Hello,

We build machining fixtures for plants that make vehicle parts. Operators still tighten many clamps by hand, which slows loading. We want a pneumatic swing clamp cylinder: its arm turns over the work, presses straight down, and on release lifts and swings clear.

We need two versions, about 3,000 of each a year. The silver one goes on plates with four M6 threads on a 50 mm square. Its contact must not mark finished aluminium, and must be adjustable over at least 20 mm of height. The black one is for crowded plates with four M5 threads on a 45 mm square. We fit our own M8 contact screw to it, and its ports must arrive closed. The bases may be 75 and 60 mm square at most.

Both belong to our 40 mm bore class, with a 90 degree right-hand swing (clockwise from above as the arm comes down). At 0.5 MPa we need 420 N on the work, at least 45 mm from the clamp's axis, over at least 10 mm of straight travel. The contact should return to within 1 mm to either side. The clamped direction differs between fixtures, so our fitters must be able to set the arm to any angle.

The air is filtered, at 0.15 to 0.7 MPa, and drives both ways through our own valves and throttles. A stroke may take up to a second. The ports are G1/8, both on one side, and must also accept our R1/8 taper fittings, which enter 7.4 mm at most.

Nothing may stand higher than 150 mm above the fixture plate at any setting, and each clamp must weigh less than 1 kg. Expect coolant mist and fine chips. Our customers repair clamps themselves, so seals must be standard sizes.

This is a middle-priced product. Plants buy replacements by the dozen, so price counts, but a clamp that sticks stops a line.

Regards,
Fixture purchasing

## Design

**What the arm does to the cylinder**

The bore is given, so the force budget comes first. With a 16 mm rod, a 40 mm piston has π/4 × (40² − 16²) = 1,056 mm² for clamping: 528 N at 0.5 MPa and 739 N at 0.7 MPa. Release uses the full 1,257 mm², or 880 N at 0.7 MPa.

The work pushes back at the end of an arm. I put the contact 52 mm out, which clears the 45 mm asked. At 0.7 MPa, before friction, that bends the rod with 739 N × 52 mm = 38 N·m. Two guides carry this moment, and their friction comes off the clamping force, so I want them far apart. A PTFE-lined bronze bush sits in the head. A carbon-filled PTFE band sits as low as possible on the piston, on a skirt that hangs 1.4 mm below its stop face. They are 50.3 mm apart fully down and 37.3 mm apart 13 mm higher. For this the piston is 21.5 mm high: one 10 mm shorter would leave 414 N at 10 mm of travel, 6 N too little.

A 20 mm rod would be stiffer, but leaves 942 mm² and 471 N. With greased guides at a friction of 0.08, that is about 404 N at best. A 14 mm rod would have only a 1 mm wall around the 12 mm bore that the swing mechanism needs. At 16 mm the wall is 2 mm, and 38 N·m gives about 142 MPa there. The root of the arm's seat is weaker: 13.1 mm outside and 8 mm inside, 189 mm³, about 203 MPa. Quenched and tempered 42CrMo4 yields at about 750 MPa and carries that once. But the corner there is sharp and loaded at every stroke, so its fatigue must be worked out, and a radius added if needed. The rod is turned, ground and hard-chromed.

**Turning a quarter without growing taller**

The stroke is 26 mm: 13 mm straight for clamping, 13 mm for the swing. Doing the swing in 8 mm with the same blends would lay the helix 74 degrees from the axis, and each newton of piston force would give about a quarter of the torque. With 13 mm it lies at 42.5 degrees.

The usual alternative is a groove outside the rod and a pin in the head. That groove would run up through bush and seal unless the head grew by the stroke. The highest point would go from 143 to 169 mm, over the limit. So the cam goes inside: a post stands in the bottom cover and reaches into the rod. A single follower would push the post sideways. Three 5 mm bearing balls at 120 degrees balance each other and centre it.

Each ball is half sunk in a spherical seat in the rod's head and runs in a gothic-arch groove on a 6 mm radius. The post floats: it takes the swing's torque and axial push, but no side load. A swing blocked in the helix during release gives 880 N × 6 mm / tan 42.5° = 5.8 N·m. A hand on the arm can give about 13 N·m, or about 200 MPa in shear on the post's 6.9 mm core. Ball contact is the harder limit, so the post is 16MnCr5, turned, groove-milled, case-hardened to 60 HRC and polished.

**Two bodies around one set of insides**

Rod, piston, post and balls are common, so 6,000 rods, pistons and posts are made a year. Body, cover, wiper and arm differ, and so do the small parts fitted outside.

The body is one piece, closed at the top and opened from below. A bolted-on head would need screws in the barrel wall. On the black version, washers under the M5 heads stop the barrel at 53.6 mm, which leaves 1.4 mm either side of an M4. With the roof in one piece, bore and bush seat can also be cut in line. The cover screws into the base on M45 × 1 and stops 0.3 mm inside the mounting face.

The silver body holds about 136 cm³. In steel that is 1.07 kg, more than the whole allowance; in 6061-T6 it is 0.37 kg. At 3,000 a year I machine it from extruded bar rather than pay for a die and then seal porous bores. Hard anodising 25 µm deep gives the bore its running surface. Bore and bush seat are cut 0.025 mm over, so neither needs masking.

The head is 18 mm thick, which is the stack of bush, rod seal, wiper and the 1 mm webs between and above them. The upper port leads down through the roof and clamps. The lower one releases, and must enter between the cover's seal and the piston's. In the 64 mm silver base a 3 mm drilling does this. In the 54 mm black base the port itself, about three times as wide, breaks into the bore. So I raise that cover's floor by 4 mm to keep the piston seal above it, and the body grows from 78 to 82 mm. Both ports are threaded to Rp1/8, with 8 mm of full thread for the taper fittings. The upper one starts from a flat, spot-faced 1.2 mm into the barrel, since the washer of a parallel fitting can't seal on the round.

**An arm that sets at any angle**

A key or flats would fix the arm to the rod, but the cover's thread ends wherever it tightens, and the fitters want any direction anyway. So the seat is a plain 1:10 taper, 11.2 mm long, with 0.8 mm clear over both the rod's end and its shoulder. An M8 screw draws it tight. I estimate 35 N·m of grip from 12 N·m on the screw, to be tested.

The arm is 19 mm square 42CrMo4, quenched and tempered like the rod, milled and blackened. Beside the screw's counterbore about 2.5 mm of wall is left on each side. Those walls alone give about 300 mm³, or 130 MPa at 38 N·m. The taper's fit adds an estimated 290 MPa, so this section is to be tested. Together that is 420 MPa, where untreated C45 would yield. The silver arm slopes 4 mm over its last 20 mm. It carries an M8 pressing bolt with a lock nut and an acetal pad. The black arm has the M8 hole only.

**Building and opening it**

Piston, rod, balls, post and cover go together as a cartridge. Grease holds the balls while the post's open grooves are fed onto them, and the cover turns a quarter as it goes in. The bush, seal and wiper are already in the body. The cartridge enters from below and the cover is tightened to 40 N·m, three times what a hand on the arm can give. Thread locker holds the silver cover, a brass-tipped set screw the black one. The arm goes on after the cover, against a gauge; bolt, set screw and port caps come last. To reseal a clamp, the fitter reverses this and sets the arm again. Each clamp takes two hoses and no cable.

At 50 mm/s the moving 0.36 kg carries under a millijoule along the stroke, so I leave out cushions.

**Against the brief**

- Force, 420 N: to be tested with the seals' drag. Dividing 528 N by (1 + 2 × 0.08 × 52 / guide spacing) gives 453 N fully down, 438 N at 10 mm and 432 N at 13 mm. Before seal drag that is enough over the whole straight travel, but at 13 mm by only 3 per cent, on an assumed friction. If the seals take over 18 N, lighter-running ones must go in or the contact must move in towards 45 mm, since the height limit leaves only 7 mm more.
- Straight travel 13 mm (at least 10), contact at 52 mm (at least 45), swing 90 degrees right-hand: met.
- Return within 1 mm: not shown beyond new parts at nominal sizes, which reach about 0.9 mm. Ball play (0.06/6) and foot play (0.08 over flats 13.9 mm long) add up to 0.9 degrees, or 0.8 mm at the contact, and the guides' clearance adds under 0.1 mm. Tolerances must be added up, and the foot's fit tightened if they pass 1 mm. Tolerances and wear are also to be tested.
- Any arm angle: met at the taper. In front of the ports, a contact screw can strike the upper port's hose. The body must then be turned round on the plate.
- Air from 0.15 MPa: to be tested. It gives 158 N, and I estimate that the swing takes 143 N. A clamp that has run dry may need 0.22 MPa, so the test must also set a greasing interval.
- Stroke time, at most 1 s: 26 mm at 50 mm/s is 0.52 s, met at working pressure. At 0.15 MPa it is to be timed.
- Bases 64 and 54 mm (at most 75 and 60): met. The black one has only 1.75 mm between hole and edge.
- Height: 143 mm with the silver arm up and its bolt screwed fully in; 133 mm for the black. Met against 150 mm, if the customer's own screw stands at most 18 mm above the black arm.
- Contact adjustment: 25.5 mm (at least 20), met. The acetal's marking is to be tested.
- Mass, under 1 kg: about 0.8 kg for the silver one and 0.7 kg for the black by estimate, met.
- Mounting patterns (6.6 mm holes on 50 mm, 5.5 mm on 45 mm), ports on one side, taper fittings (8 mm of thread for 7.4 mm) and two port caps on the black version: met. Parallel G1/8 fittings that seal on a washer: met, for washers up to 14 mm across. Seals are catalogue sizes (16 × 22 mm on the rod, metric O-rings): met.
- Coolant and chips: to be tested.
- Price: not costed, which must be done before release.

Three weak spots stay open. A swing blocked near its start or end may press the balls at 4.2 to 5.2 GPa, at or over what hardened steel takes, so the swing must be kept clear. The arm must be held whenever its screw is turned. The buyer must be asked whether plants can ensure both; if not, the grooves must fit the balls more closely. And air alone holds the work: if pressure fails, the clamp lets go. The fixture needs a check valve ahead of its pressure regulator, where it costs the clamp no force, control valves that stay put without current, and shielded hoses. A pressure switch in the clamping line must stop the machine, and a vent behind the check valve must empty the circuit for repairs. Before we release the clamps, the instructions that go with each must set out all that the air circuit needs.

design.py (build123d, millimetres) builds the pieces and their assembly, and ends with product, the parts list, where each made piece names the folder of its shop programs. Its other words: bodies: what moves as one, the first standing still; joins: how the copies of a body hold; joints: a tree, each at 0 in the pose drawn; after: joints that move first; holds_by: the pair that keeps a setting, or hand, or load; loose: taken away before the rest moves; flexible: thin and springy; stops: copies that meet at the end of a range; followers: pushed along until they touch; order: each copy with the way it comes from, and how far; show: about six seconds of the product at work; stands: false if it is held, hung or bolted down; mounted: what a wall, door or bench holds; pushed: stays until it is moved on; yearly: how many are made in a year; spec: the ratings, loads, sizes and flows of such a product; turn: leaves its place by turning; drives: what moves each axis; tools: tool points with their payload.

FILE: design.py
"""Pneumatic swing clamp cylinders, 40 mm bore, 90 degree right-hand swing: a silver and a black version."""
import math
from types import SimpleNamespace

from build123d import *


# The two versions differ in body, cover, wiper and arm, and share all that runs inside.
SILVER = SimpleNamespace(at=(0, 0), side=64, base=23, barrel=55, height=78, shoulder=0.5, root=0.5,
                         hole=6.6, hole_pitch=50, port_z=12, mouth=16.5, set_screw=False, sloped=True)
BLACK = SimpleNamespace(at=(75, 62), side=54, base=24, barrel=51, height=82, shoulder=2.5, root=0.8,
                        hole=5.5, hole_pitch=45, port_z=16.5, mouth=19, set_screw=True, sloped=False)

# Cylinder
BORE = 40  # fine-bored, hard-anodised and greased
ROD = 16
STROKE = 26
SWING, SWING_RISE = 90, 13  # the quarter turn takes the top of the stroke
CLAMP_STROKE = STROKE - SWING_RISE
WORKING_MPA, HIGHEST_MPA = 0.5, 0.7
EDGE, LEAD_IN = 0.3, 0.5  # edge breaks and chamfers
DRILL_POINT = 140

# Body
CORNER = 2.5
COAT_ROOM = 0.025  # hard anodising closes a bore so much: cylinder and bush seat are cut that much over
HEAD = 18  # from the bore's roof to the top face
BUSH_D, BUSH_H, BUSH_PRESS = 18, 8, 0.06  # wrapped bush 1608 in an H7 seat
BUSH_SEAT = BUSH_H + 0.5  # so that the piston stops on the roof, never on the bush
LAND, LAND_D = 1, 16.5  # webs between bush, rod seal and wiper
GLAND_D, SEAL_W, WIPER_W = 22, 3.5, 3  # grooves for 16 x 22 seals
ROD_SEAL_H = 3
BORE_LEAD = 1.2  # length of the seals' lead-in
RELIEF_W, RELIEF_DEPTH = 1.5, 0.15  # behind the fine threads
PORT_D, PORT_PITCH, PORT_DRILL = 9.728, 0.907, 8.6  # G1/8, held to Rp1/8 of ISO 7-1, so that R1/8 fittings seal in the thread
PORT_THREAD, PORT_DEPTH = 10, 11.5  # 8 of full thread and the tap's lead; a fitting enters 7.4 at most
PORT_X, PORT_BELOW_TOP, PORT_MOUTH = -13, 12, 10.4
PORT_FLAT_D, PORT_FLAT_DEPTH = 17, 1.2  # spot-faced into the round barrel, for the washer of a parallel fitting
LOW_PASSAGE, TOP_PASSAGE = 3, 5
TOP_PASSAGE_R, TOP_PASSAGE_DEPTH = 15.5, 4
# A shallow scoop in the bore sets the lower port's edge back from the piston seal, which passes it on assembly
SCOOP_D, SCOOP_DEPTH, SCOOP_R = 30, 0.4, 5
SCOOP_ANGLE, SCOOP_TOP = 235, 9  # its end from the cover's floor
SET_SCREW_D, SET_SCREW_PITCH, SET_SCREW_L, SET_SCREW_Z = 4, 0.7, 4, 3

# Cover, from the mounting face
COVER_THREAD, FINE_PITCH = 45, 1  # tightened to 40 N m, three times what a hand on the arm gives
THREAD_LEAD = 0.6  # of the fine threads; these are short, yet bear over 20 times the piston's force
COVER_INSET, COVER_SEAT, SPIGOT_TOP = 0.3, 6, 10.5
SPIGOT_BORE, SPIGOT_ROOM = BORE + 2 * LEAD_IN, SPIGOT_TOP + EDGE
SPIGOT_D, BOSS_D = SPIGOT_BORE - 0.1, 30  # the boss's top is the floor, on which the piston stops
COVER_GROOVE_Z, COVER_GROOVE_D, RING_GROOVE_W = 7.4, 38.7, 2
SPANNER_D, SPANNER_DEPTH, COVER_HOLE_PITCH = 4, 4, 32

# The cam post's seat, down from the cover's floor
CLIP_D, CLIP_T, CLIP_GROOVE_D, CLIP_GROOVE_W, CLIP_LIP = 24, 1.2, 25.2, 1.3, 3.5  # circlip DIN 472
CLIP_BACK, CLIP_LUG, CLIP_EYE, CLIP_GAP = 2.6, 4.4, 2, 5
KEEPER_BORE, KEEPER_T, KEEPER_ROOM = 13, 2.5, CLIP_D + 0.1  # washer ISO 7089 M12
KEEPER_PLAY = 0.2  # under the circlip's groove, for the thickest washer of the standard
CLIP_SEAT = CLIP_LIP + CLIP_GROOVE_W
KEEPER_SEAT = CLIP_SEAT + KEEPER_PLAY + KEEPER_T
POCKET_L, POCKET_W, POCKET_R, POCKET_DEPTH = 21, 8, 3, 3.2  # keys the post's foot, which can slide along it and rock
POST_SEAT = KEEPER_SEAT + POCKET_DEPTH
VENT_W, VENT_DEPTH = 5, 0.4  # leads the air across the floor, into the rod's bore

# Piston, from the face that stops on the cover's floor
PISTON_D, PISTON_H = BORE - 0.5, 21.5  # so high to hold band and bush apart
SKIRT_BORE, SKIRT_H = BOSS_D + 2, 1.4  # it carries the band low, far from the bush, and clears the cover
CROWN_D, CROWN_H = 23, 0.6  # lets the air in at the top of the stroke
BAND_Z, BAND_W, BAND_GROOVE_D = 1 - SKIRT_H, 4.1, 37
BAND_D, BAND_H, BAND_GAP = BORE - 0.08, BAND_W - 0.1, 1
PISTON_SEAL_Z, PISTON_SEAL_W, PISTON_SEAL_D = 6.5, 3.3, 35.6  # the light squeeze of an air piston, 12 per cent, since the cam must turn it
PISTON_THREAD, PISTON_SEAT = 22, 5.5  # it screws down onto the rod's head, which takes the clamping force
ROD_RING_Z, ROD_RING_D = 7.7, 18.3
PISTON_HOLE_PITCH = 28

# Rod, of quenched and tempered bar, from the same level as the piston
ROD_D = ROD - 0.06  # f7 with its chrome
ROD_END = -3.2
NOSE_AF, NOSE_H = 18, 2.5  # a hexagon that holds the rod while the piston is screwed on
CAM_BORE, CAM_BORE_TOP = 12, 31
TAPER_D, TAPER_L, TAPER = 13, 11.2, 1 / 10
DRAW_GAP = 0.8  # over the rod's end and over its shoulder, so that the arm sits on the taper alone
M8, M8_PITCH, M8_DRILL = 8, 1.25, 6.8
ROD_TAP_DEPTH, ROD_DRILL_DEPTH = 15, 19

# Followers: greased bearing balls, graded to suit the cam, each half sunk in a spherical seat in the rod's bore
BALLS, BALL_D, FOLLOWER_Z = 3, 5, 1
BALL_ANGLES = [360 * k / BALLS for k in range(BALLS)]
SEAT_LEAN = 35  # the seats open toward the bore's mouth, from which they are cut and filled

# Cam post, from the underside of its foot. It floats, centred by the balls, and carries torque only
POST_D, FOOT_D, FOOT_H, FOOT_R = 11, 16, 3, 0.5
FOOT_FLATS, FLATS_H = POCKET_W - 0.08, POCKET_DEPTH + 0.4
TRACK_R, BLEND_R = CAM_BORE / 2, 3.5  # the balls' centres run on TRACK_R
ARCH_R, CONTACT, BALL_PLAY = 2.8, 35, 0.06  # a gothic arch: a ball moves BALL_PLAY to either side, and then bears at CONTACT degrees from the root
OPENING, GROOVE_W = 45, 6.3  # beyond OPENING degrees the flanks run out flat, clear of the ball
UNDERRUN, OVERRUN = 1, 2.5  # of the grooves, past the ends of the stroke
TRACK_Z = POST_SEAT + FOLLOWER_Z
POST_H = TRACK_Z + STROKE + OVERRUN
# The swing, unrolled: a blend out of the straight, the helix, and a blend into the open top
SWING_ARC = TRACK_R * math.radians(SWING)
BLEND_SPAN = math.hypot(SWING_RISE, SWING_ARC - 2 * BLEND_R)
HELIX = math.atan2(SWING_ARC - 2 * BLEND_R, SWING_RISE) + math.asin(2 * BLEND_R / BLEND_SPAN)
BLEND_RUN = BLEND_R * HELIX
SWING_RUN = 2 * BLEND_RUN + math.sqrt(BLEND_SPAN ** 2 - 4 * BLEND_R ** 2)
TRACK_FROM = -CLAMP_STROKE - UNDERRUN

# Arm, of quenched and tempered bar, from its underside on the rod's axis
ARM, ARM_L, HEEL, REACH, ARM_GAP = 19, 72, 11, 52, 5
SLOPE_L, SLOPE_DROP = 20, 4
COUNTERBORE_D, COUNTERBORE_DEPTH, SCREW_HOLE = 14, 5, 8.5
SOCKET_D, SOCKET_DEPTH, SOCKET_R = TAPER_D - 0.03, TAPER_L + DRAW_GAP, 0.4  # 12 N m on the screw draw it so tight
SCREW_L, SCREW_HEAD_D, SCREW_HEAD_H, SCREW_KEY = 16, 13, 5, 5  # DIN 7984 M8: its low head leaves the taper its length
WASHER_BORE, WASHER_T = 8.4, 0.8

# O-rings, bore and cord
O_RINGS = {"Piston seal": (35, 2.5), "Cover O-ring": (38.5, 1.5), "Rod O-ring": (15.5, 1.5)}
RING_STRETCH = 0.3  # of the piston seal in its groove

# Pressing bolt, from the face of its head
BOLT_L, BOLT_AF, BOLT_HEAD, BOLT_RUN_OUT = 40, 13, 5.3, 2
BOLT_DROP, NUT_DROP, NUT_H = 26.5, 10, 4  # of head and lock nut under the arm
NUT_DOWN = BOLT_DROP - NUT_DROP - NUT_H - BOLT_RUN_OUT  # the lock nut's way to the end of the thread
BOLT_DOWN, BOLT_UP = 5, NUT_DROP + NUT_DOWN  # from one diameter engaged until the nut meets the arm
PAD_D, PAD_H, PAD_R = 10, 2, 1
PAD_HOLE, PAD_STEM_D, PAD_STEM_L, PAD_HOLLOW = 5, 5.05, 3, 3  # pressed in
BEAD_D, BEAD_Z, BEAD_W = 5.25, 2, 0.3  # a ring on the pad's stem
CATCH_D, CATCH_Z, CATCH_W = 5.6, BEAD_Z - 0.1, 1.5  # the groove that it springs into

# Shipping cap for a G1/8 port
CAP_D, CAP_FLANGE, CAP_STEM, CAP_L, CAP_HOLLOW = 10.6, 1, PORT_D - 0.1, 5, 5

ARM_Z = PISTON_H + STROKE + HEAD + ARM_GAP  # the arm's underside above the cover's floor
ROD_TOP = ARM_Z + TAPER_L
ON_FLOOR = (Align.CENTER, Align.CENTER, Align.MIN)
HANGING = (Align.CENTER, Align.CENTER, Align.MAX)


def roof_z(v):
    return v.height - HEAD


def floor_z(v):
    """Height of the cover's floor, on which the piston rests when clamped."""
    return roof_z(v) - STROKE - PISTON_H


def seal_z(v):
    return roof_z(v) + BUSH_SEAT + LAND


def wiper_z(v):
    return seal_z(v) + SEAL_W + LAND


def top_port_face(v):
    """Distance of the upper port's flat from the axis."""
    return v.barrel / 2 - PORT_FLAT_DEPTH


def needs_passage(v):
    """In the narrow base the lower port itself reaches the bore."""
    return v.side / 2 - PORT_DEPTH > BORE / 2


def scoop_centre():
    return Vector(BORE / 2 + SCOOP_DEPTH - SCOOP_D / 2, 0).rotate(Axis.Z, SCOOP_ANGLE)


def point_length(d):
    return d / 2 / math.tan(math.radians(DRILL_POINT / 2))


def turned(outline, mode=Mode.ADD):
    """Revolves an outline of (radius, z) about Z."""
    with BuildSketch(Plane.XZ) as section:
        Polygon(*outline, align=None)
    revolve(section.sketch, Axis.Z, mode=mode)


def groove(d0, d1, z, width):
    """Cuts a square ring groove between two diameters, from z upward."""
    turned([(d0 / 2, z), (d1 / 2, z), (d1 / 2, z + width), (d0 / 2, z + width)], Mode.SUBTRACT)


def drilled(face, d, depth):
    """A blind hole with the drill's point, into a plane whose normal points out of the work."""
    with BuildSketch(Plane(face.origin, x_dir=face.x_dir, z_dir=face.y_dir)) as section:
        Polygon((0, 0), (d / 2, 0), (d / 2, depth), (0, depth + point_length(d)), align=None)
    revolve(section.sketch, Axis(face.origin, face.z_dir), mode=Mode.SUBTRACT)


def bored(face, d, depth):
    """A plain hole or thread into such a plane."""
    with BuildSketch(face) as section:
        Circle(d / 2)
    extrude(section.sketch, -depth, mode=Mode.SUBTRACT)


def countersunk(face, d):
    """A 90 degree chamfer of that diameter at a hole's mouth in such a plane."""
    with Locations(face):
        Cone(0, d / 2, d / 2, align=HANGING, mode=Mode.SUBTRACT)


def rim(part, d, z):
    """The circular edge of that diameter at that height."""
    return [e for e in part.edges().filter_by(GeomType.CIRCLE) if abs(e.radius - d / 2) < 1e-3 and abs(e.arc_center.Z - z) < 1e-3]


def hexagon(across_flats, z0, z1):
    """A hexagon with its corners turned off at 30 degrees."""
    flat, corner = across_flats / 2, across_flats / math.sqrt(3)
    bevel = (corner + 0.1 - flat) * math.tan(math.radians(30))
    with BuildSketch(Plane.XY.offset(z0)) as section:
        RegularPolygon(corner, 6)
    extrude(section.sketch, z1 - z0)
    for z, way in ((z0, 1), (z1, -1)):
        turned([(flat, z), (corner + 0.1, z), (corner + 0.1, z + way * bevel)], Mode.SUBTRACT)


def make_body(v):
    roof, bore_r, seat_r = roof_z(v), (BORE + COAT_ROOM) / 2, (BUSH_D + COAT_ROOM) / 2
    low_port = Plane.XZ.shift_origin((PORT_X, 0, v.port_z)).offset(v.side / 2)
    top_port = Plane.XZ.shift_origin((0, 0, v.height - PORT_BELOW_TOP)).offset(top_port_face(v))
    with BuildPart(mode=Mode.PRIVATE) as scoop:
        with Locations(scoop_centre()):
            Cylinder(SCOOP_D / 2, floor_z(v) + SCOOP_TOP, align=ON_FLOOR)
        fillet(scoop.edges().sort_by(Axis.Z)[-1], SCOOP_R)
    with BuildPart() as body:
        with BuildSketch() as square:
            Rectangle(v.side, v.side)
            chamfer(square.vertices(), CORNER)
        extrude(amount=v.base)
        chamfer(body.edges().filter_by(Plane.XY), EDGE)
        Cylinder(v.barrel / 2, v.height, align=ON_FLOOR)
        fillet(rim(body, v.barrel, v.height), v.shoulder)
        fillet(rim(body, v.barrel, v.base), v.root)
        # Cover thread and seat, the seals' two lead-ins, bore, bush seat and rod opening
        turned([(0, 0), (COVER_THREAD / 2, 0), (COVER_THREAD / 2, COVER_SEAT), (SPIGOT_BORE / 2 + LEAD_IN, COVER_SEAT),
                (SPIGOT_BORE / 2, COVER_SEAT + BORE_LEAD), (SPIGOT_BORE / 2, SPIGOT_ROOM), (bore_r, SPIGOT_ROOM + BORE_LEAD),
                (bore_r, roof), (seat_r + LEAD_IN, roof), (seat_r, roof + LEAD_IN),
                (seat_r, roof + BUSH_SEAT), (LAND_D / 2, roof + BUSH_SEAT), (LAND_D / 2, wiper_z(v) + WIPER_W),
                (v.mouth / 2, wiper_z(v) + WIPER_W), (v.mouth / 2, v.height), (0, v.height)], Mode.SUBTRACT)
        chamfer(rim(body, v.mouth, v.height), EDGE)
        groove(SPIGOT_BORE + 2, COVER_THREAD + 2 * RELIEF_DEPTH, COVER_SEAT - RELIEF_W, RELIEF_W)
        groove(ROD, GLAND_D, seal_z(v), SEAL_W)
        groove(ROD, GLAND_D, wiper_z(v), WIPER_W)
        add(scoop.part, mode=Mode.SUBTRACT)
        # Mounting holes, ISO 273 medium
        with GridLocations(v.hole_pitch, v.hole_pitch, 2, 2):
            Hole(v.hole / 2)
        chamfer(rim(body, v.hole, 0) + rim(body, v.hole, v.base), EDGE)
        # G1/8 ports: the lower one releases, the upper one clamps
        bored(top_port.offset(2 * PORT_FLAT_DEPTH), PORT_FLAT_D, 2 * PORT_FLAT_DEPTH)
        for port in (low_port, top_port):
            drilled(port, PORT_DRILL, PORT_DEPTH)
            bored(port, PORT_D, PORT_THREAD)
            countersunk(port, PORT_MOUTH)
        if needs_passage(v):
            bored(low_port, LOW_PASSAGE, v.side / 2)
        drilled(Plane((0, -TOP_PASSAGE_R, roof), x_dir=(1, 0, 0), z_dir=(0, 0, -1)), TOP_PASSAGE, TOP_PASSAGE_DEPTH)
        if v.set_screw:
            screw_face = Plane.XZ.shift_origin((0, 0, SET_SCREW_Z)).offset(v.side / 2)
            bored(screw_face, SET_SCREW_D, v.side / 2)
            countersunk(screw_face, SET_SCREW_D + 2 * EDGE)
    return body.part


def make_silver_body():
    return make_body(SILVER)


def make_black_body():
    return make_body(BLACK)


def make_cover(v):
    floor = floor_z(v)
    with BuildPart() as cover:
        turned([(0, COVER_INSET), (COVER_THREAD / 2, COVER_INSET), (COVER_THREAD / 2, COVER_SEAT), (SPIGOT_D / 2, COVER_SEAT),
                (SPIGOT_D / 2, SPIGOT_TOP), (BOSS_D / 2, SPIGOT_TOP), (BOSS_D / 2, floor), (0, floor)])
        chamfer(rim(cover, COVER_THREAD, COVER_INSET) + rim(cover, COVER_THREAD, COVER_SEAT), THREAD_LEAD)
        groove(COVER_GROOVE_D, SPIGOT_BORE, COVER_GROOVE_Z, RING_GROOVE_W)
        # Room for the post's keeper and circlip, and under it the pocket for the post's foot
        bored(Plane.XY.offset(floor), KEEPER_ROOM, KEEPER_SEAT)
        groove(CLIP_D, CLIP_GROOVE_D, floor - CLIP_SEAT, CLIP_GROOVE_W)
        chamfer(rim(cover, SPIGOT_D, SPIGOT_TOP) + rim(cover, BOSS_D, floor) + rim(cover, KEEPER_ROOM, floor), EDGE)
        with BuildSketch(Plane.XY.offset(floor - KEEPER_SEAT)):
            RectangleRounded(POCKET_W, POCKET_L, POCKET_R)
        extrude(amount=-POCKET_DEPTH, mode=Mode.SUBTRACT)
        chamfer(cover.edges(Select.LAST).group_by(Axis.Z)[-1], EDGE)
        with BuildSketch(Plane.XY.offset(floor)):
            SlotCenterToCenter(BOSS_D, VENT_W)
        extrude(amount=-VENT_DEPTH, mode=Mode.SUBTRACT)
        for x in (-COVER_HOLE_PITCH / 2, COVER_HOLE_PITCH / 2):
            drilled(Plane((x, 0, COVER_INSET), x_dir=(1, 0, 0), z_dir=(0, 0, -1)), SPANNER_D, SPANNER_DEPTH)
    return cover.part


def make_silver_cover():
    return make_cover(SILVER)


def make_black_cover():
    return make_cover(BLACK)


def make_piston():
    top = PISTON_H - CROWN_H
    with BuildPart() as piston:
        turned([(PISTON_THREAD / 2, 0), (SKIRT_BORE / 2, 0), (SKIRT_BORE / 2, -SKIRT_H), (PISTON_D / 2, -SKIRT_H),
                (PISTON_D / 2, top), (CROWN_D / 2, top), (CROWN_D / 2, PISTON_H),
                (ROD / 2, PISTON_H), (ROD / 2, PISTON_SEAT), (PISTON_THREAD / 2, PISTON_SEAT)])
        chamfer(rim(piston, PISTON_D, top) + rim(piston, PISTON_D, -SKIRT_H), EDGE)
        chamfer(rim(piston, ROD, PISTON_H) + rim(piston, ROD, PISTON_SEAT), EDGE)
        groove(PISTON_THREAD - 1, PISTON_THREAD + 2 * RELIEF_DEPTH, PISTON_SEAT - RELIEF_W, RELIEF_W)
        groove(BAND_GROOVE_D, BORE, BAND_Z, BAND_W)
        groove(PISTON_SEAL_D, BORE, PISTON_SEAL_Z, PISTON_SEAL_W)
        groove(ROD - 1, ROD_RING_D, ROD_RING_Z, RING_GROOVE_W)
        for x in (-PISTON_HOLE_PITCH / 2, PISTON_HOLE_PITCH / 2):
            drilled(Plane.XY.shift_origin((x, 0, 0)).offset(top), SPANNER_D, SPANNER_DEPTH)
    return piston.part


def ball_seat(angle):
    """The centre of a ball in the rod, with Z along the way by which it comes in."""
    way = Vector(-1, 0, 0).rotate(Axis.Y, -SEAT_LEAN)
    return Plane(Vector(TRACK_R, 0, FOLLOWER_Z).rotate(Axis.Z, angle), x_dir=Vector(0, 1, 0).rotate(Axis.Z, angle), z_dir=way.rotate(Axis.Z, angle))


def make_rod():
    head, shoulder, tip_d = ROD_END + NOSE_H, ARM_Z - DRAW_GAP, TAPER_D - TAPER * TAPER_L
    top = Plane.XY.offset(ROD_TOP)
    with BuildPart(mode=Mode.PRIVATE) as seat:
        Sphere(BALL_D / 2, arc_size2=0, align=None)
        Cylinder(BALL_D / 2, TRACK_R, align=ON_FLOOR)
    with BuildPart() as rod:
        turned([(0, head), (PISTON_THREAD / 2, head), (PISTON_THREAD / 2, PISTON_SEAT), (ROD_D / 2, PISTON_SEAT),
                (ROD_D / 2, shoulder - BORE_LEAD), (ROD_D / 2 - LEAD_IN, shoulder), ((TAPER_D + TAPER * DRAW_GAP) / 2, shoulder),
                (tip_d / 2, ROD_TOP), (0, ROD_TOP)])
        chamfer(rim(rod, PISTON_THREAD, head) + rim(rod, PISTON_THREAD, PISTON_SEAT), THREAD_LEAD)
        chamfer(rim(rod, tip_d, ROD_TOP), EDGE)
        with BuildSketch(Plane.XY.offset(ROD_END)):
            RegularPolygon(NOSE_AF / 2, 6, major_radius=False)
        extrude(amount=NOSE_H)
        drilled(Plane((0, 0, ROD_END), x_dir=(1, 0, 0), z_dir=(0, 0, -1)), CAM_BORE, CAM_BORE_TOP - ROD_END)
        chamfer(rim(rod, CAM_BORE, ROD_END), LEAD_IN)
        with Locations(*map(ball_seat, BALL_ANGLES)):
            add(seat.part, mode=Mode.SUBTRACT)
        drilled(top, M8_DRILL, ROD_DRILL_DEPTH)
        bored(top, M8, ROD_TAP_DEPTH)
    return rod.part


def on_track(run):
    """The plane across a groove at the ball's centre, so far along the track from the swing's start: X aside, Y outward."""
    near = min(run, SWING_RUN - run)
    lean = min(max(near / BLEND_R, 0), HELIX)
    aside = BLEND_R * (1 - math.cos(lean)) + (near - BLEND_R * lean) * math.sin(lean)
    rise = BLEND_R * math.sin(lean) + (near - BLEND_R * lean) * math.cos(lean)
    if near < run:
        aside, rise = SWING_ARC - aside, SWING_RISE - rise
    angle = math.degrees(aside / TRACK_R)
    side, along = (way.rotate(Axis.X, -math.degrees(lean)).rotate(Axis.Z, angle) for way in (Vector(0, -1, 0), Vector(0, 0, 1)))
    return Plane(Vector(TRACK_R, 0, TRACK_Z + CLAMP_STROKE + rise).rotate(Axis.Z, angle), x_dir=side, z_dir=along)


def swing_stretches(steps):
    """Planes along the lower blend, the helix and the upper blend."""
    ends = (0, BLEND_RUN, SWING_RUN - BLEND_RUN, SWING_RUN)
    return [[on_track(a + (b - a) * k / n) for k in range(n + 1)] for a, b, n in zip(ends, ends[1:], (steps, 2 * steps, steps))]


def flank(angle, radius=ARCH_R):
    """A point about the centre of one flank's arc, so many degrees from the groove's root."""
    return Vector(0, -radius).rotate(Axis.Z, angle) + Vector(0, ARCH_R - BALL_D / 2).rotate(Axis.Z, CONTACT) + Vector(BALL_PLAY, 0)


def root_angle(radius=ARCH_R):
    """Where that arc crosses the groove's middle."""
    return math.degrees(math.asin(-flank(0).X / radius))


def make_cam_post():
    start, root, edge = on_track(TRACK_FROM), flank(root_angle()), flank(OPENING)
    lip = edge + Vector(1, math.tan(math.radians(OPENING))) * (GROOVE_W / 2 - edge.X)
    with BuildSketch(mode=Mode.PRIVATE) as arch:
        with BuildLine():
            ThreePointArc(root, flank(CONTACT), edge)
            Polyline(edge, lip, (0, 0))
            mirror(about=Plane.YZ)
        make_face()
    with BuildPart(mode=Mode.PRIVATE) as track:
        extrude(start * arch.face(), -TRACK_FROM)
        for planes in swing_stretches(4):
            loft([plane * arch.face() for plane in planes])
        extrude(on_track(SWING_RUN) * arch.face(), OVERRUN + 1)
        revolve(start * split(arch.face(), Plane.YZ, mode=Mode.PRIVATE).face(), Axis(start.origin, start.y_dir), 180)
    with BuildPart() as post:
        turned([(0, 0), (FOOT_D / 2, 0), (FOOT_D / 2, FOOT_H), (POST_D / 2, FOOT_H), (POST_D / 2, POST_H), (0, POST_H)])
        fillet(rim(post, POST_D, FOOT_H), FOOT_R)
        chamfer(rim(post, POST_D, POST_H), LEAD_IN)
        with BuildSketch():
            with GridLocations(FOOT_FLATS + FOOT_D, 0, 2, 1):
                Rectangle(FOOT_D, FOOT_D)
        extrude(amount=FLATS_H, mode=Mode.SUBTRACT)
        with PolarLocations(0, BALLS):
            add(track.part, mode=Mode.SUBTRACT)
    return post.part


def make_arm(v):
    tip, socket_end = ARM_L - HEEL, SOCKET_D - TAPER * SOCKET_DEPTH
    with BuildPart() as arm:
        with BuildSketch() as plan:
            with Locations((0, ARM_L / 2 - HEEL)):
                Rectangle(ARM, ARM_L)
            chamfer(plan.vertices(), LEAD_IN)
        extrude(amount=ARM)
        if v.sloped:
            split(bisect_by=Plane((0, tip - SLOPE_L, ARM), z_dir=(0, SLOPE_DROP, SLOPE_L)), keep=Keep.BOTTOM)
        outline = [e for e in arm.edges() if abs(e.tangent_at(0).Z) < 0.5]
        chamfer([e for e in outline if (e.center() - Vector(0, tip - SLOPE_L, ARM)).length > 1], LEAD_IN)
        # 1:10 socket for the rod's taper
        turned([(0, 0), (SOCKET_D / 2, 0), (socket_end / 2, SOCKET_DEPTH), (0, SOCKET_DEPTH)], Mode.SUBTRACT)
        fillet(rim(arm, socket_end, SOCKET_DEPTH), SOCKET_R)
        with Locations((0, 0, ARM)):
            CounterBoreHole(SCREW_HOLE / 2, COUNTERBORE_D / 2, COUNTERBORE_DEPTH)
        chamfer(rim(arm, COUNTERBORE_D, ARM), LEAD_IN)
        chamfer(rim(arm, SOCKET_D, 0), EDGE)
        with Locations((0, REACH)):
            Hole(M8 / 2)
        chamfer(rim(arm, M8, 0) + rim(arm, M8, ARM), LEAD_IN)
    return arm.part


def make_sloped_arm():
    return make_arm(SILVER)


def make_straight_arm():
    return make_arm(BLACK)


def make_pressing_bolt():
    with BuildPart() as bolt:
        hexagon(BOLT_AF, -BOLT_HEAD, 0)
        Cylinder(M8 / 2, BOLT_L, align=ON_FLOOR)
        chamfer(rim(bolt, M8, BOLT_L), 0.6 * M8_PITCH)
        drilled(Plane((0, 0, -BOLT_HEAD), x_dir=(1, 0, 0), z_dir=(0, 0, -1)), PAD_HOLE, PAD_STEM_L + LEAD_IN)
        chamfer(rim(bolt, PAD_HOLE, -BOLT_HEAD), LEAD_IN)
        groove(PAD_HOLLOW, CATCH_D, CATCH_Z - BOLT_HEAD, CATCH_W)
    return bolt.part


def make_pad():
    with BuildPart() as pad:
        Cylinder(PAD_D / 2, PAD_H, align=HANGING)
        turned([(0, 0), (PAD_STEM_D / 2, 0), (PAD_STEM_D / 2, BEAD_Z), (BEAD_D / 2, BEAD_Z), (BEAD_D / 2, BEAD_Z + BEAD_W),
                (PAD_HOLE / 2 - EDGE, PAD_STEM_L), (0, PAD_STEM_L)])
        fillet(rim(pad, PAD_D, -PAD_H), PAD_R)
        drilled(Plane.XY.offset(PAD_STEM_L), PAD_HOLLOW, PAD_STEM_L - 1)
    return pad.part


# Bought parts
def make_bush():
    with BuildPart() as bush:
        Cylinder((BUSH_D + BUSH_PRESS) / 2, BUSH_H, align=ON_FLOOR)
        Hole(ROD / 2)
        chamfer(bush.edges().filter_by(GeomType.CIRCLE), EDGE)
    return bush.part


def make_rod_seal():
    """U-cup, its lips toward the pressure and drawn as they stand free."""
    inner, outer, h = ROD / 2, GLAND_D / 2, ROD_SEAL_H
    with BuildPart() as seal:
        turned([(inner + 0.1, h), (outer - 0.1, h), (outer + 0.25, 0.4), (outer - 0.6, 0), (outer - 1.2, h / 2),
                (inner + 1.2, h / 2), (inner + 0.6, 0), (inner - 0.3, 0.4)])
    return seal.part


def make_wiper(nose=0):
    """Wiper ring; with a nose, its lip stands up through the body's mouth."""
    inner, outer, h = ROD / 2, GLAND_D / 2, WIPER_W
    with BuildPart() as wiper:
        turned([(inner + 0.5, 0), (outer + 0.2, 0), (outer + 0.2, h), (inner + 1.2, h), (inner + 1, h + nose - 0.1),
                (inner - 0.25, h + nose - 0.1), (inner + 0.5, h / 2)])
    return wiper.part


def make_wear_band():
    with BuildPart() as band:
        Cylinder(BAND_D / 2, BAND_H, align=ON_FLOOR)
        Hole(BAND_GROOVE_D / 2)
        Box(BAND_GAP, BORE, 2 * BAND_W, align=(Align.CENTER, Align.MIN, Align.CENTER), mode=Mode.SUBTRACT)
    return band.part


def make_o_ring(name, stretch=0):
    bore, cord = O_RINGS[name]
    with BuildPart() as ring:
        Torus((bore + stretch + cord) / 2, cord / 2)
    return ring.part


def make_follower():
    with BuildPart() as ball:
        Sphere(BALL_D / 2)
    return ball.part


def make_washer(bore, d, thickness):
    with BuildPart() as washer:
        Cylinder(d / 2, thickness, align=ON_FLOOR)
        Hole(bore / 2)
    return washer.part


def make_circlip():
    """As it sits in its groove, its back twice as wide as its ends."""
    outer, eyes = CLIP_GROOVE_D / 2, (CLIP_GAP + CLIP_LUG) / 2
    lugs = [(math.sqrt((outer - CLIP_LUG / 2 - EDGE) ** 2 - eyes ** 2), y) for y in (-eyes, eyes)]
    with BuildPart() as clip:
        with BuildSketch():
            Circle(outer)
            with Locations((CLIP_BACK / 4, 0)):
                Circle(outer - 0.75 * CLIP_BACK, mode=Mode.SUBTRACT)
            Rectangle(CLIP_D, 2 * eyes, align=(Align.MIN, Align.CENTER), mode=Mode.SUBTRACT)
            with Locations(*lugs):
                Circle(CLIP_LUG / 2)
                Circle(CLIP_EYE / 2, mode=Mode.SUBTRACT)
        extrude(amount=CLIP_T)
    return clip.part


def make_arm_screw():
    with BuildPart() as screw:
        Cylinder(SCREW_HEAD_D / 2, SCREW_HEAD_H, align=ON_FLOOR)
        Cylinder(M8 / 2, SCREW_L, align=HANGING)
        fillet(rim(screw, SCREW_HEAD_D, SCREW_HEAD_H), 0.8)
        chamfer(rim(screw, M8, -SCREW_L), 0.7)
        with BuildSketch(Plane.XY.offset(SCREW_HEAD_H)):
            RegularPolygon(SCREW_KEY / 2, 6, major_radius=False)
        extrude(amount=-0.75 * SCREW_HEAD_H, mode=Mode.SUBTRACT)
    return screw.part


def make_spring_washer():
    # A serrated cone 1.2 high, drawn as the screw presses it flat
    return make_washer(WASHER_BORE, SCREW_HEAD_D, WASHER_T)


def make_lock_nut():
    with BuildPart() as nut:
        hexagon(BOLT_AF, 0, NUT_H)
        Hole(M8 / 2)
    return nut.part


def make_set_screw():
    with BuildPart() as screw:
        Cylinder(SET_SCREW_D / 2, SET_SCREW_L, align=HANGING)
        chamfer(rim(screw, SET_SCREW_D, -SET_SCREW_L), LEAD_IN)
        with BuildSketch():
            RegularPolygon(SET_SCREW_D / 4, 6, major_radius=False)
        extrude(amount=-SET_SCREW_L / 2, mode=Mode.SUBTRACT)
    return screw.part


def make_port_cap():
    # Its soft stem grips the thread's crests; drawn just inside the major diameter
    with BuildPart() as cap:
        Cylinder(CAP_D / 2, CAP_FLANGE, align=ON_FLOOR)
        Cylinder(CAP_STEM / 2, CAP_L, align=HANGING)
        fillet(rim(cap, CAP_D, CAP_FLANGE), 0.4)
        chamfer(rim(cap, CAP_STEM, -CAP_L), LEAD_IN)
        bored(Plane.XY.offset(CAP_FLANGE), CAP_HOLLOW, CAP_L)
        chamfer(rim(cap, CAP_HOLLOW, CAP_FLANGE), EDGE)
    return cap.part


def on_axis(v, z, turn=0):
    return Location((*v.at, z), (0, 0, turn))


def inside(v, z, turn=0):
    """On the axis, z above the cover's floor."""
    return on_axis(v, floor_z(v) + z, turn)


def facing_front(v, x, out, z):
    return Location((v.at[0] + x, v.at[1] - out, z), (90, 0, 0))


def under_arm(v, drop, turn=0):
    return Location((v.at[0], v.at[1] + REACH, floor_z(v) + ARM_Z - drop), (0, 0, turn))


BOTH = (SILVER, BLACK)
SCREW_SEAT = ARM_Z + ARM - COUNTERBORE_DEPTH
CAP_PLACES = [facing_front(BLACK, PORT_X, BLACK.side / 2, BLACK.port_z), facing_front(BLACK, 0, top_port_face(BLACK), BLACK.height - PORT_BELOW_TOP)]

if __name__ == "__main__":
    bush, rod_seal, wear_band, port_cap = make_bush(), make_rod_seal(), make_wear_band(), make_port_cap()
    rod, piston, cam_post, follower = make_rod(), make_piston(), make_cam_post(), make_follower()
    arm_screw, spring_washer = make_arm_screw(), make_spring_washer()
    keeper, circlip = make_washer(KEEPER_BORE, CLIP_D, KEEPER_T), make_circlip()
    piston_seal, cover_ring, rod_ring = make_o_ring("Piston seal", RING_STRETCH), make_o_ring("Cover O-ring"), make_o_ring("Rod O-ring")
    assembly = Compound(children=[
        on_axis(SILVER, 0) * make_silver_body(),  # Silver body-1
        on_axis(BLACK, 0) * make_black_body(),  # Black body-1
        on_axis(SILVER, 0) * make_silver_cover(),  # Silver cover-1
        on_axis(BLACK, 0) * make_black_cover(),  # Black cover-1
        inside(SILVER, ARM_Z) * make_sloped_arm(),  # Sloped arm-1
        inside(BLACK, ARM_Z) * make_straight_arm(),  # Straight arm-1
        *[on_axis(v, roof_z(v) + BUSH_SEAT - BUSH_H) * bush for v in BOTH],  # Guide bush
        *[on_axis(v, seal_z(v) + SEAL_W - ROD_SEAL_H) * rod_seal for v in BOTH],  # Rod seal
        on_axis(SILVER, wiper_z(SILVER)) * make_wiper(),  # Wiper-1
        on_axis(BLACK, wiper_z(BLACK)) * make_wiper(LAND),  # Nosed wiper-1
        *[on_axis(v, COVER_GROOVE_Z + RING_GROOVE_W / 2) * cover_ring for v in BOTH],  # Cover O-ring
        *[inside(v, -POST_SEAT) * cam_post for v in BOTH],  # Cam post
        *[inside(v, -KEEPER_SEAT) * keeper for v in BOTH],  # Post keeper
        *[inside(v, -CLIP_SEAT) * circlip for v in BOTH],  # Post circlip
        *[inside(v, 0) * rod for v in BOTH],  # Rod
        *[inside(v, FOLLOWER_Z, a) * Location((TRACK_R, 0, 0)) * follower for v in BOTH for a in BALL_ANGLES],  # Follower
        *[inside(v, 0) * piston for v in BOTH],  # Piston
        *[inside(v, ROD_RING_Z + RING_GROOVE_W / 2) * rod_ring for v in BOTH],  # Rod O-ring
        *[inside(v, PISTON_SEAL_Z + PISTON_SEAL_W / 2) * piston_seal for v in BOTH],  # Piston seal
        *[inside(v, BAND_Z + (BAND_W - BAND_H) / 2, 90) * wear_band for v in BOTH],  # Wear band
        *[inside(v, SCREW_SEAT) * spring_washer for v in BOTH],  # Spring washer
        *[inside(v, SCREW_SEAT + WASHER_T) * arm_screw for v in BOTH],  # Arm screw
        under_arm(SILVER, BOLT_DROP, 15) * make_pressing_bolt(),  # Pressing bolt-1
        under_arm(SILVER, BOLT_DROP + BOLT_HEAD) * make_pad(),  # Pad-1
        under_arm(SILVER, NUT_DROP + NUT_H, 30) * make_lock_nut(),  # Lock nut-1
        facing_front(BLACK, 0, COVER_THREAD / 2 + SET_SCREW_L, SET_SCREW_Z) * make_set_screw(),  # Set screw-1
        *[place * port_cap for place in CAP_PLACES],  # Port cap
    ])

UP, DOWN, FRONT = [0, 0, 1], [0, 0, -1], [0, -1, 0]
PULL_AREA = math.pi / 4 * (BORE ** 2 - ROD ** 2)
CLAMP_N = round(0.8 * WORKING_MPA * PULL_AREA)  # at the arm's tip, less the guides' friction
CLAMPS = [(1, "silver", SILVER, "Silver body-1", "Silver cover-1", "Sloped arm-1", "Wiper-1"),
          (2, "black", BLACK, "Black body-1", "Black cover-1", "Straight arm-1", "Nosed wiper-1")]
BOLT_AT = list(under_arm(SILVER, 0).position)
# The black arm has no bolt fitted; its M8 hole takes one.
TOOLS = [{"on": "Pad-1", "at": list(under_arm(SILVER, BOLT_DROP + BOLT_HEAD + PAD_H).position), "payload_kg": round(CLAMP_N / 9.81)},
         {"on": "Straight arm-1", "at": list(under_arm(BLACK, 0).position), "payload_kg": round(CLAMP_N / 9.81)}]


def thread(male, d, pitch, z0, z1, y=0):
    return {"male": male, "d": d, "pitch": pitch, "from": [0, y, z0], "to": [0, y, z1]}


def turns(travel):
    """Degrees that move an M8 thread so far."""
    return 360 * travel / M8_PITCH


def air_ways(v):
    """From each port to its side of the piston."""
    x, y = v.at
    return [{"of": "air", "bar": 10 * HIGHEST_MPA, "in": [x, y - top_port_face(v) + CAP_L + 1.5, v.height - PORT_BELOW_TOP],
             "out": [x, y + TOP_PASSAGE_R, roof_z(v) - STROKE / 2], "bore": LOW_PASSAGE},
            {"of": "air", "bar": 10 * HIGHEST_MPA, "in": [x + PORT_X, y - v.side / 2 + CAP_L + 1.5, v.port_z],
             "out": [x, y + (BOSS_D + SKIRT_BORE) / 4, floor_z(v) - SKIRT_H]}]


def balls(n):
    return [f"Follower-{BALLS * (n - 1) + k + 1}" for k in range(BALLS)]


def swinging(n, arm):
    names = ("Rod", "Piston", "Piston seal", "Wear band", "Rod O-ring", "Spring washer", "Arm screw")
    return [f"{name}-{n}" for name in names] + balls(n) + [arm]


def put(copy, way, travel):
    return {"put": [copy], "from": way, "travel": travel}


def assembly_steps(n, name, v, body, cover, arm, wiper):
    return [
        {"group": f"{name} piston", "steps": [
            {"put": [f"Piston-{n}"]}, put(f"Rod O-ring-{n}", DOWN, 15), put(f"Piston seal-{n}", UP, 20), put(f"Wear band-{n}", DOWN, 15)]},
        {"group": f"{name} cover", "steps": [
            {"put": [cover]}, put(f"Cover O-ring-{n}", UP, 10),
            put(f"Cam post-{n}", UP, 15), put(f"Post keeper-{n}", UP, 40), put(f"Post circlip-{n}", UP, 40)]},
        # Grease holds the balls in their seats; the post's open grooves are fed onto them, and it turns a quarter as it goes in.
        {"group": f"{name} cartridge", "steps": [
            {"put": [f"Rod-{n}"]}, put(f"@{name} piston", UP, 90),
            *[put(ball, list(ball_seat(a).z_dir), 15) for ball, a in zip(balls(n), BALL_ANGLES)], put(f"@{name} cover", DOWN, 40)]},
        {"put": [body], "from": UP, "travel": 10}, put(f"Guide bush-{n}", DOWN, 80), put(f"Rod seal-{n}", UP, 15), put(wiper, UP, 10),
        put(f"@{name} cartridge", DOWN, 100),
        # The taper takes the arm at any angle: it is set against a gauge, square to the base, wherever the cover has come to rest.
        put(arm, UP, 15), put(f"Spring washer-{n}", UP, 15), put(f"Arm screw-{n}", UP, 30)]


product = {
    "name": "Pneumatic swing clamp cylinders, 40 mm bore, 90 degrees, silver and black",
    "yearly": 3000,
    "pieces": {
        "Silver body": {"folder": "silver_body", "material": "aluminium 6061-T6", "finish": "aluminium",
                        "threads": [thread(False, COVER_THREAD, FINE_PITCH, 0, COVER_SEAT - RELIEF_W)]},
        "Black body": {"folder": "black_body", "material": "aluminium 6061-T6", "finish": "black anodised",
                       "threads": [thread(False, COVER_THREAD, FINE_PITCH, 0, COVER_SEAT - RELIEF_W)]},
        "Silver cover": {"folder": "silver_cover", "material": "aluminium 6061-T6", "finish": "aluminium",
                         "threads": [thread(True, COVER_THREAD, FINE_PITCH, COVER_INSET, COVER_SEAT)]},
        "Black cover": {"folder": "black_cover", "material": "aluminium 6061-T6", "finish": "black anodised",
                        "threads": [thread(True, COVER_THREAD, FINE_PITCH, COVER_INSET, COVER_SEAT)]},
        "Sloped arm": {"folder": "sloped_arm", "material": "alloy steel 42CrMo4", "finish": "blackened steel",
                       "threads": [thread(False, M8, M8_PITCH, 0, ARM - SLOPE_DROP, REACH)]},
        "Straight arm": {"folder": "straight_arm", "material": "alloy steel 42CrMo4", "finish": "blackened steel"},
        "Rod": {"folder": "rod", "material": "alloy steel 42CrMo4", "finish": "chrome",
                "threads": [thread(True, PISTON_THREAD, FINE_PITCH, ROD_END + NOSE_H, PISTON_SEAT)]},
        "Piston": {"folder": "piston", "material": "aluminium 6061-T6", "finish": "aluminium",
                   "threads": [thread(False, PISTON_THREAD, FINE_PITCH, 0, PISTON_SEAT - RELIEF_W)]},
        "Cam post": {"folder": "cam_post", "material": "case-hardening steel 16MnCr5", "finish": "steel"},
        "Pressing bolt": {"folder": "pressing_bolt", "material": "free-cutting steel 11SMnPb30", "finish": "nickel",
                          "threads": [thread(True, M8, M8_PITCH, BOLT_RUN_OUT, BOLT_L)]},
        "Pad": {"folder": "pad", "material": "acetal (POM)", "finish": "white plastic"},
        "Guide bush": {"bought": "wrapped bronze bush SF-1B 16x18x8, PTFE-lined", "material": "phosphor bronze", "finish": "bronze"},
        "Rod seal": {"bought": "U-cup rod seal 16x22x3 NBR", "material": "rubber NBR", "finish": "black rubber"},
        "Wiper": {"bought": "wiper ring 16x22x3 NBR", "material": "rubber NBR", "finish": "black rubber"},
        "Nosed wiper": {"bought": "wiper ring 16x22x3/4 NBR", "material": "rubber NBR", "finish": "black rubber"},
        "Wear band": {"bought": "split guide ring 37x40x4, carbon-filled PTFE", "material": "PTFE", "finish": "dark grey plastic", "flexible": True},
        **{name: {"bought": f"ORING {bore}x{cord}", "material": "rubber NBR"} for name, (bore, cord) in O_RINGS.items()},
        "Follower": {"bought": f"BALL {BALL_D}", "material": "bearing steel 100Cr6", "finish": "steel"},
        "Post keeper": {"bought": "ISO7089 M12"},
        "Post circlip": {"bought": "internal circlip DIN 472 24x1.2", "material": "spring steel", "finish": "blackened steel", "flexible": True},
        "Arm screw": {"bought": "low-head socket screw DIN 7984 M8x16", "material": "bolt steel 23MnB4", "finish": "nickel",
                      "threads": [thread(True, M8, M8_PITCH, 0, -SCREW_L)]},
        "Spring washer": {"bought": "serrated conical spring washer S8, 8.4x13x0.8", "material": "spring steel", "finish": "blackened steel"},
        "Lock nut": {"bought": "ISO4035 M8", "finish": "nickel"},
        # Its soft tip locks the cover without bruising the thread; steel and brass as one piece
        "Set screw": {"bought": "brass-tipped set screw M4x4", "material": "alloy steel", "finish": "blackened steel",
                      "threads": [thread(True, SET_SCREW_D, SET_SCREW_PITCH, 0, -SET_SCREW_L)]},
        "Port cap": {"bought": "push-in port cap for G1/8", "material": "LDPE", "finish": "#2f62d8 plastic"},
    },
    "bodies": {
        "frame": ["Silver body-1", "Black body-1"],
        **{f"{name} rod": swinging(n, arm) for n, name, v, body, cover, arm, wiper in CLAMPS},
        "bolt": ["Pressing bolt-1", "Pad-1"],
        "lock nut": ["Lock nut-1"],
        "lower cap": ["Port cap-1"],
        "upper cap": ["Port cap-2"],
    },
    "joins": [
        *[[f"Guide bush-{n}", body, "press"] for n, name, v, body, *_ in CLAMPS],
        ["Pad-1", "Pressing bolt-1", "press"],
        # Removable thread locker
        *[[f"Piston-{n}", f"Rod-{n}", "glue"] for n, *_ in CLAMPS],
        ["Silver cover-1", "Silver body-1", "glue"],
        # A taper that the arm screw draws tight at any angle, and a puller frees
        *[[arm, f"Rod-{n}", "press"] for n, name, v, body, cover, arm, wiper in CLAMPS],
    ],
    "joints": [
        *[{"name": f"{name} clamp", "type": "turn-slide", "on": "frame", "moves": f"{name} rod", "at": [*v.at, roof_z(v)], "axis": UP,
           "range": {"slide": [0, STROKE], "turn": [0, SWING]}} for n, name, v, *_ in CLAMPS],
        # The range is that of use: below it, the bolt screws right out of the arm
        {"name": "bolt setting", "type": "screw", "on": "silver rod", "moves": "bolt", "at": BOLT_AT, "axis": UP, "pitch": M8_PITCH,
         "range": [-turns(BOLT_DOWN), turns(BOLT_UP)], "after": {"lock nut": -turns(NUT_DOWN)}, "holds_by": ["Lock nut-1", "Sloped arm-1"]},
        {"name": "lock nut", "type": "screw", "on": "bolt", "moves": "lock nut", "at": BOLT_AT, "axis": UP, "pitch": M8_PITCH,
         "range": [-turns(NUT_DOWN), turns(NUT_DROP)]},
        # The shipping caps are pulled out before the hoses go on.
        *[{"name": name, "type": "slide", "on": "frame", "moves": name, "at": list(place.position), "axis": FRONT,
           "range": [0, 2 * CAP_L], "loose": True} for name, place in zip(("lower cap", "upper cap"), CAP_PLACES)],
    ],
    "stops": [
        *[{"joint": f"{name} clamp.slide", "at": 0, "between": [f"Piston-{n}", cover]} for n, name, v, body, cover, *_ in CLAMPS],
        *[{"joint": f"{name} clamp.slide", "at": STROKE, "between": [f"Piston-{n}", body]} for n, name, v, body, *_ in CLAMPS],
        {"joint": "bolt setting", "at": turns(BOLT_UP), "between": ["Lock nut-1", "Sloped arm-1"]},
        {"joint": "lock nut", "at": turns(NUT_DROP), "between": ["Lock nut-1", "Sloped arm-1"]},
    ],
    "followers": [{"joint": f"{name} clamp.turn", "between": [ball, f"Cam post-{n}"], "pushed": True} for n, name, *_ in CLAMPS for ball in balls(n)],
    # Rated and peak are the piston's pull; its push is a fifth more
    "drives": [{"joint": f"{name} clamp.slide", "by": [body, f"Piston-{n}"], "rated": round(WORKING_MPA * PULL_AREA),
                "peak": round(HIGHEST_MPA * PULL_AREA), "speed": 50} for n, name, v, body, *_ in CLAMPS],
    "tools": TOOLS,
    "order": [
        *[step for clamp in CLAMPS for step in assembly_steps(*clamp)],
        {"group": "bolt", "steps": [{"put": ["Pressing bolt-1"]}, put("Pad-1", DOWN, 10), put("Lock nut-1", UP, 35)]},
        put("@bolt", DOWN, 18), put("Set screw-1", FRONT, 10), put("Port cap-1", FRONT, 10), put("Port cap-2", FRONT, 10),
    ],
    "show": [
        {"move": {"lower cap": 2 * CAP_L, "upper cap": 2 * CAP_L, "lock nut": turns(NUT_DROP)}, "seconds": 0.6},
        *[{"move": {"silver clamp.slide": to, "black clamp.slide": to}, "seconds": seconds, "steady": True}
          for to, seconds in ((CLAMP_STROKE, 0.7), (STROKE, 2.2), (CLAMP_STROKE, 2.2), (0, 0.7))],
    ],
    "stands": False,
    "mounted": ["Silver body-1", "Black body-1"],
    # Supply: filtered air at 0.15 to 0.7 MPa from the fixture's 5/2 valve and throttles. There are no cables, boards or sensors.
    "spec": {
        "grams": 1500,  # an estimate: 0.8 kg for the silver clamp, 0.7 kg for the black
        "mates": [mate for n, name, v, body, *_ in CLAMPS for mate in ([body, "G1/8"], [body, f"holes {v.hole_pitch}"])],
        "flows": [way for v in BOTH for way in air_ways(v)],
        "loads": [*[{"in": body, "bar": 10 * HIGHEST_MPA} for n, name, v, body, *_ in CLAMPS],
                  *[{"on": tool["on"], "newtons": CLAMP_N, "way": UP, "at": tool["at"]} for tool in TOOLS]],
    },
}
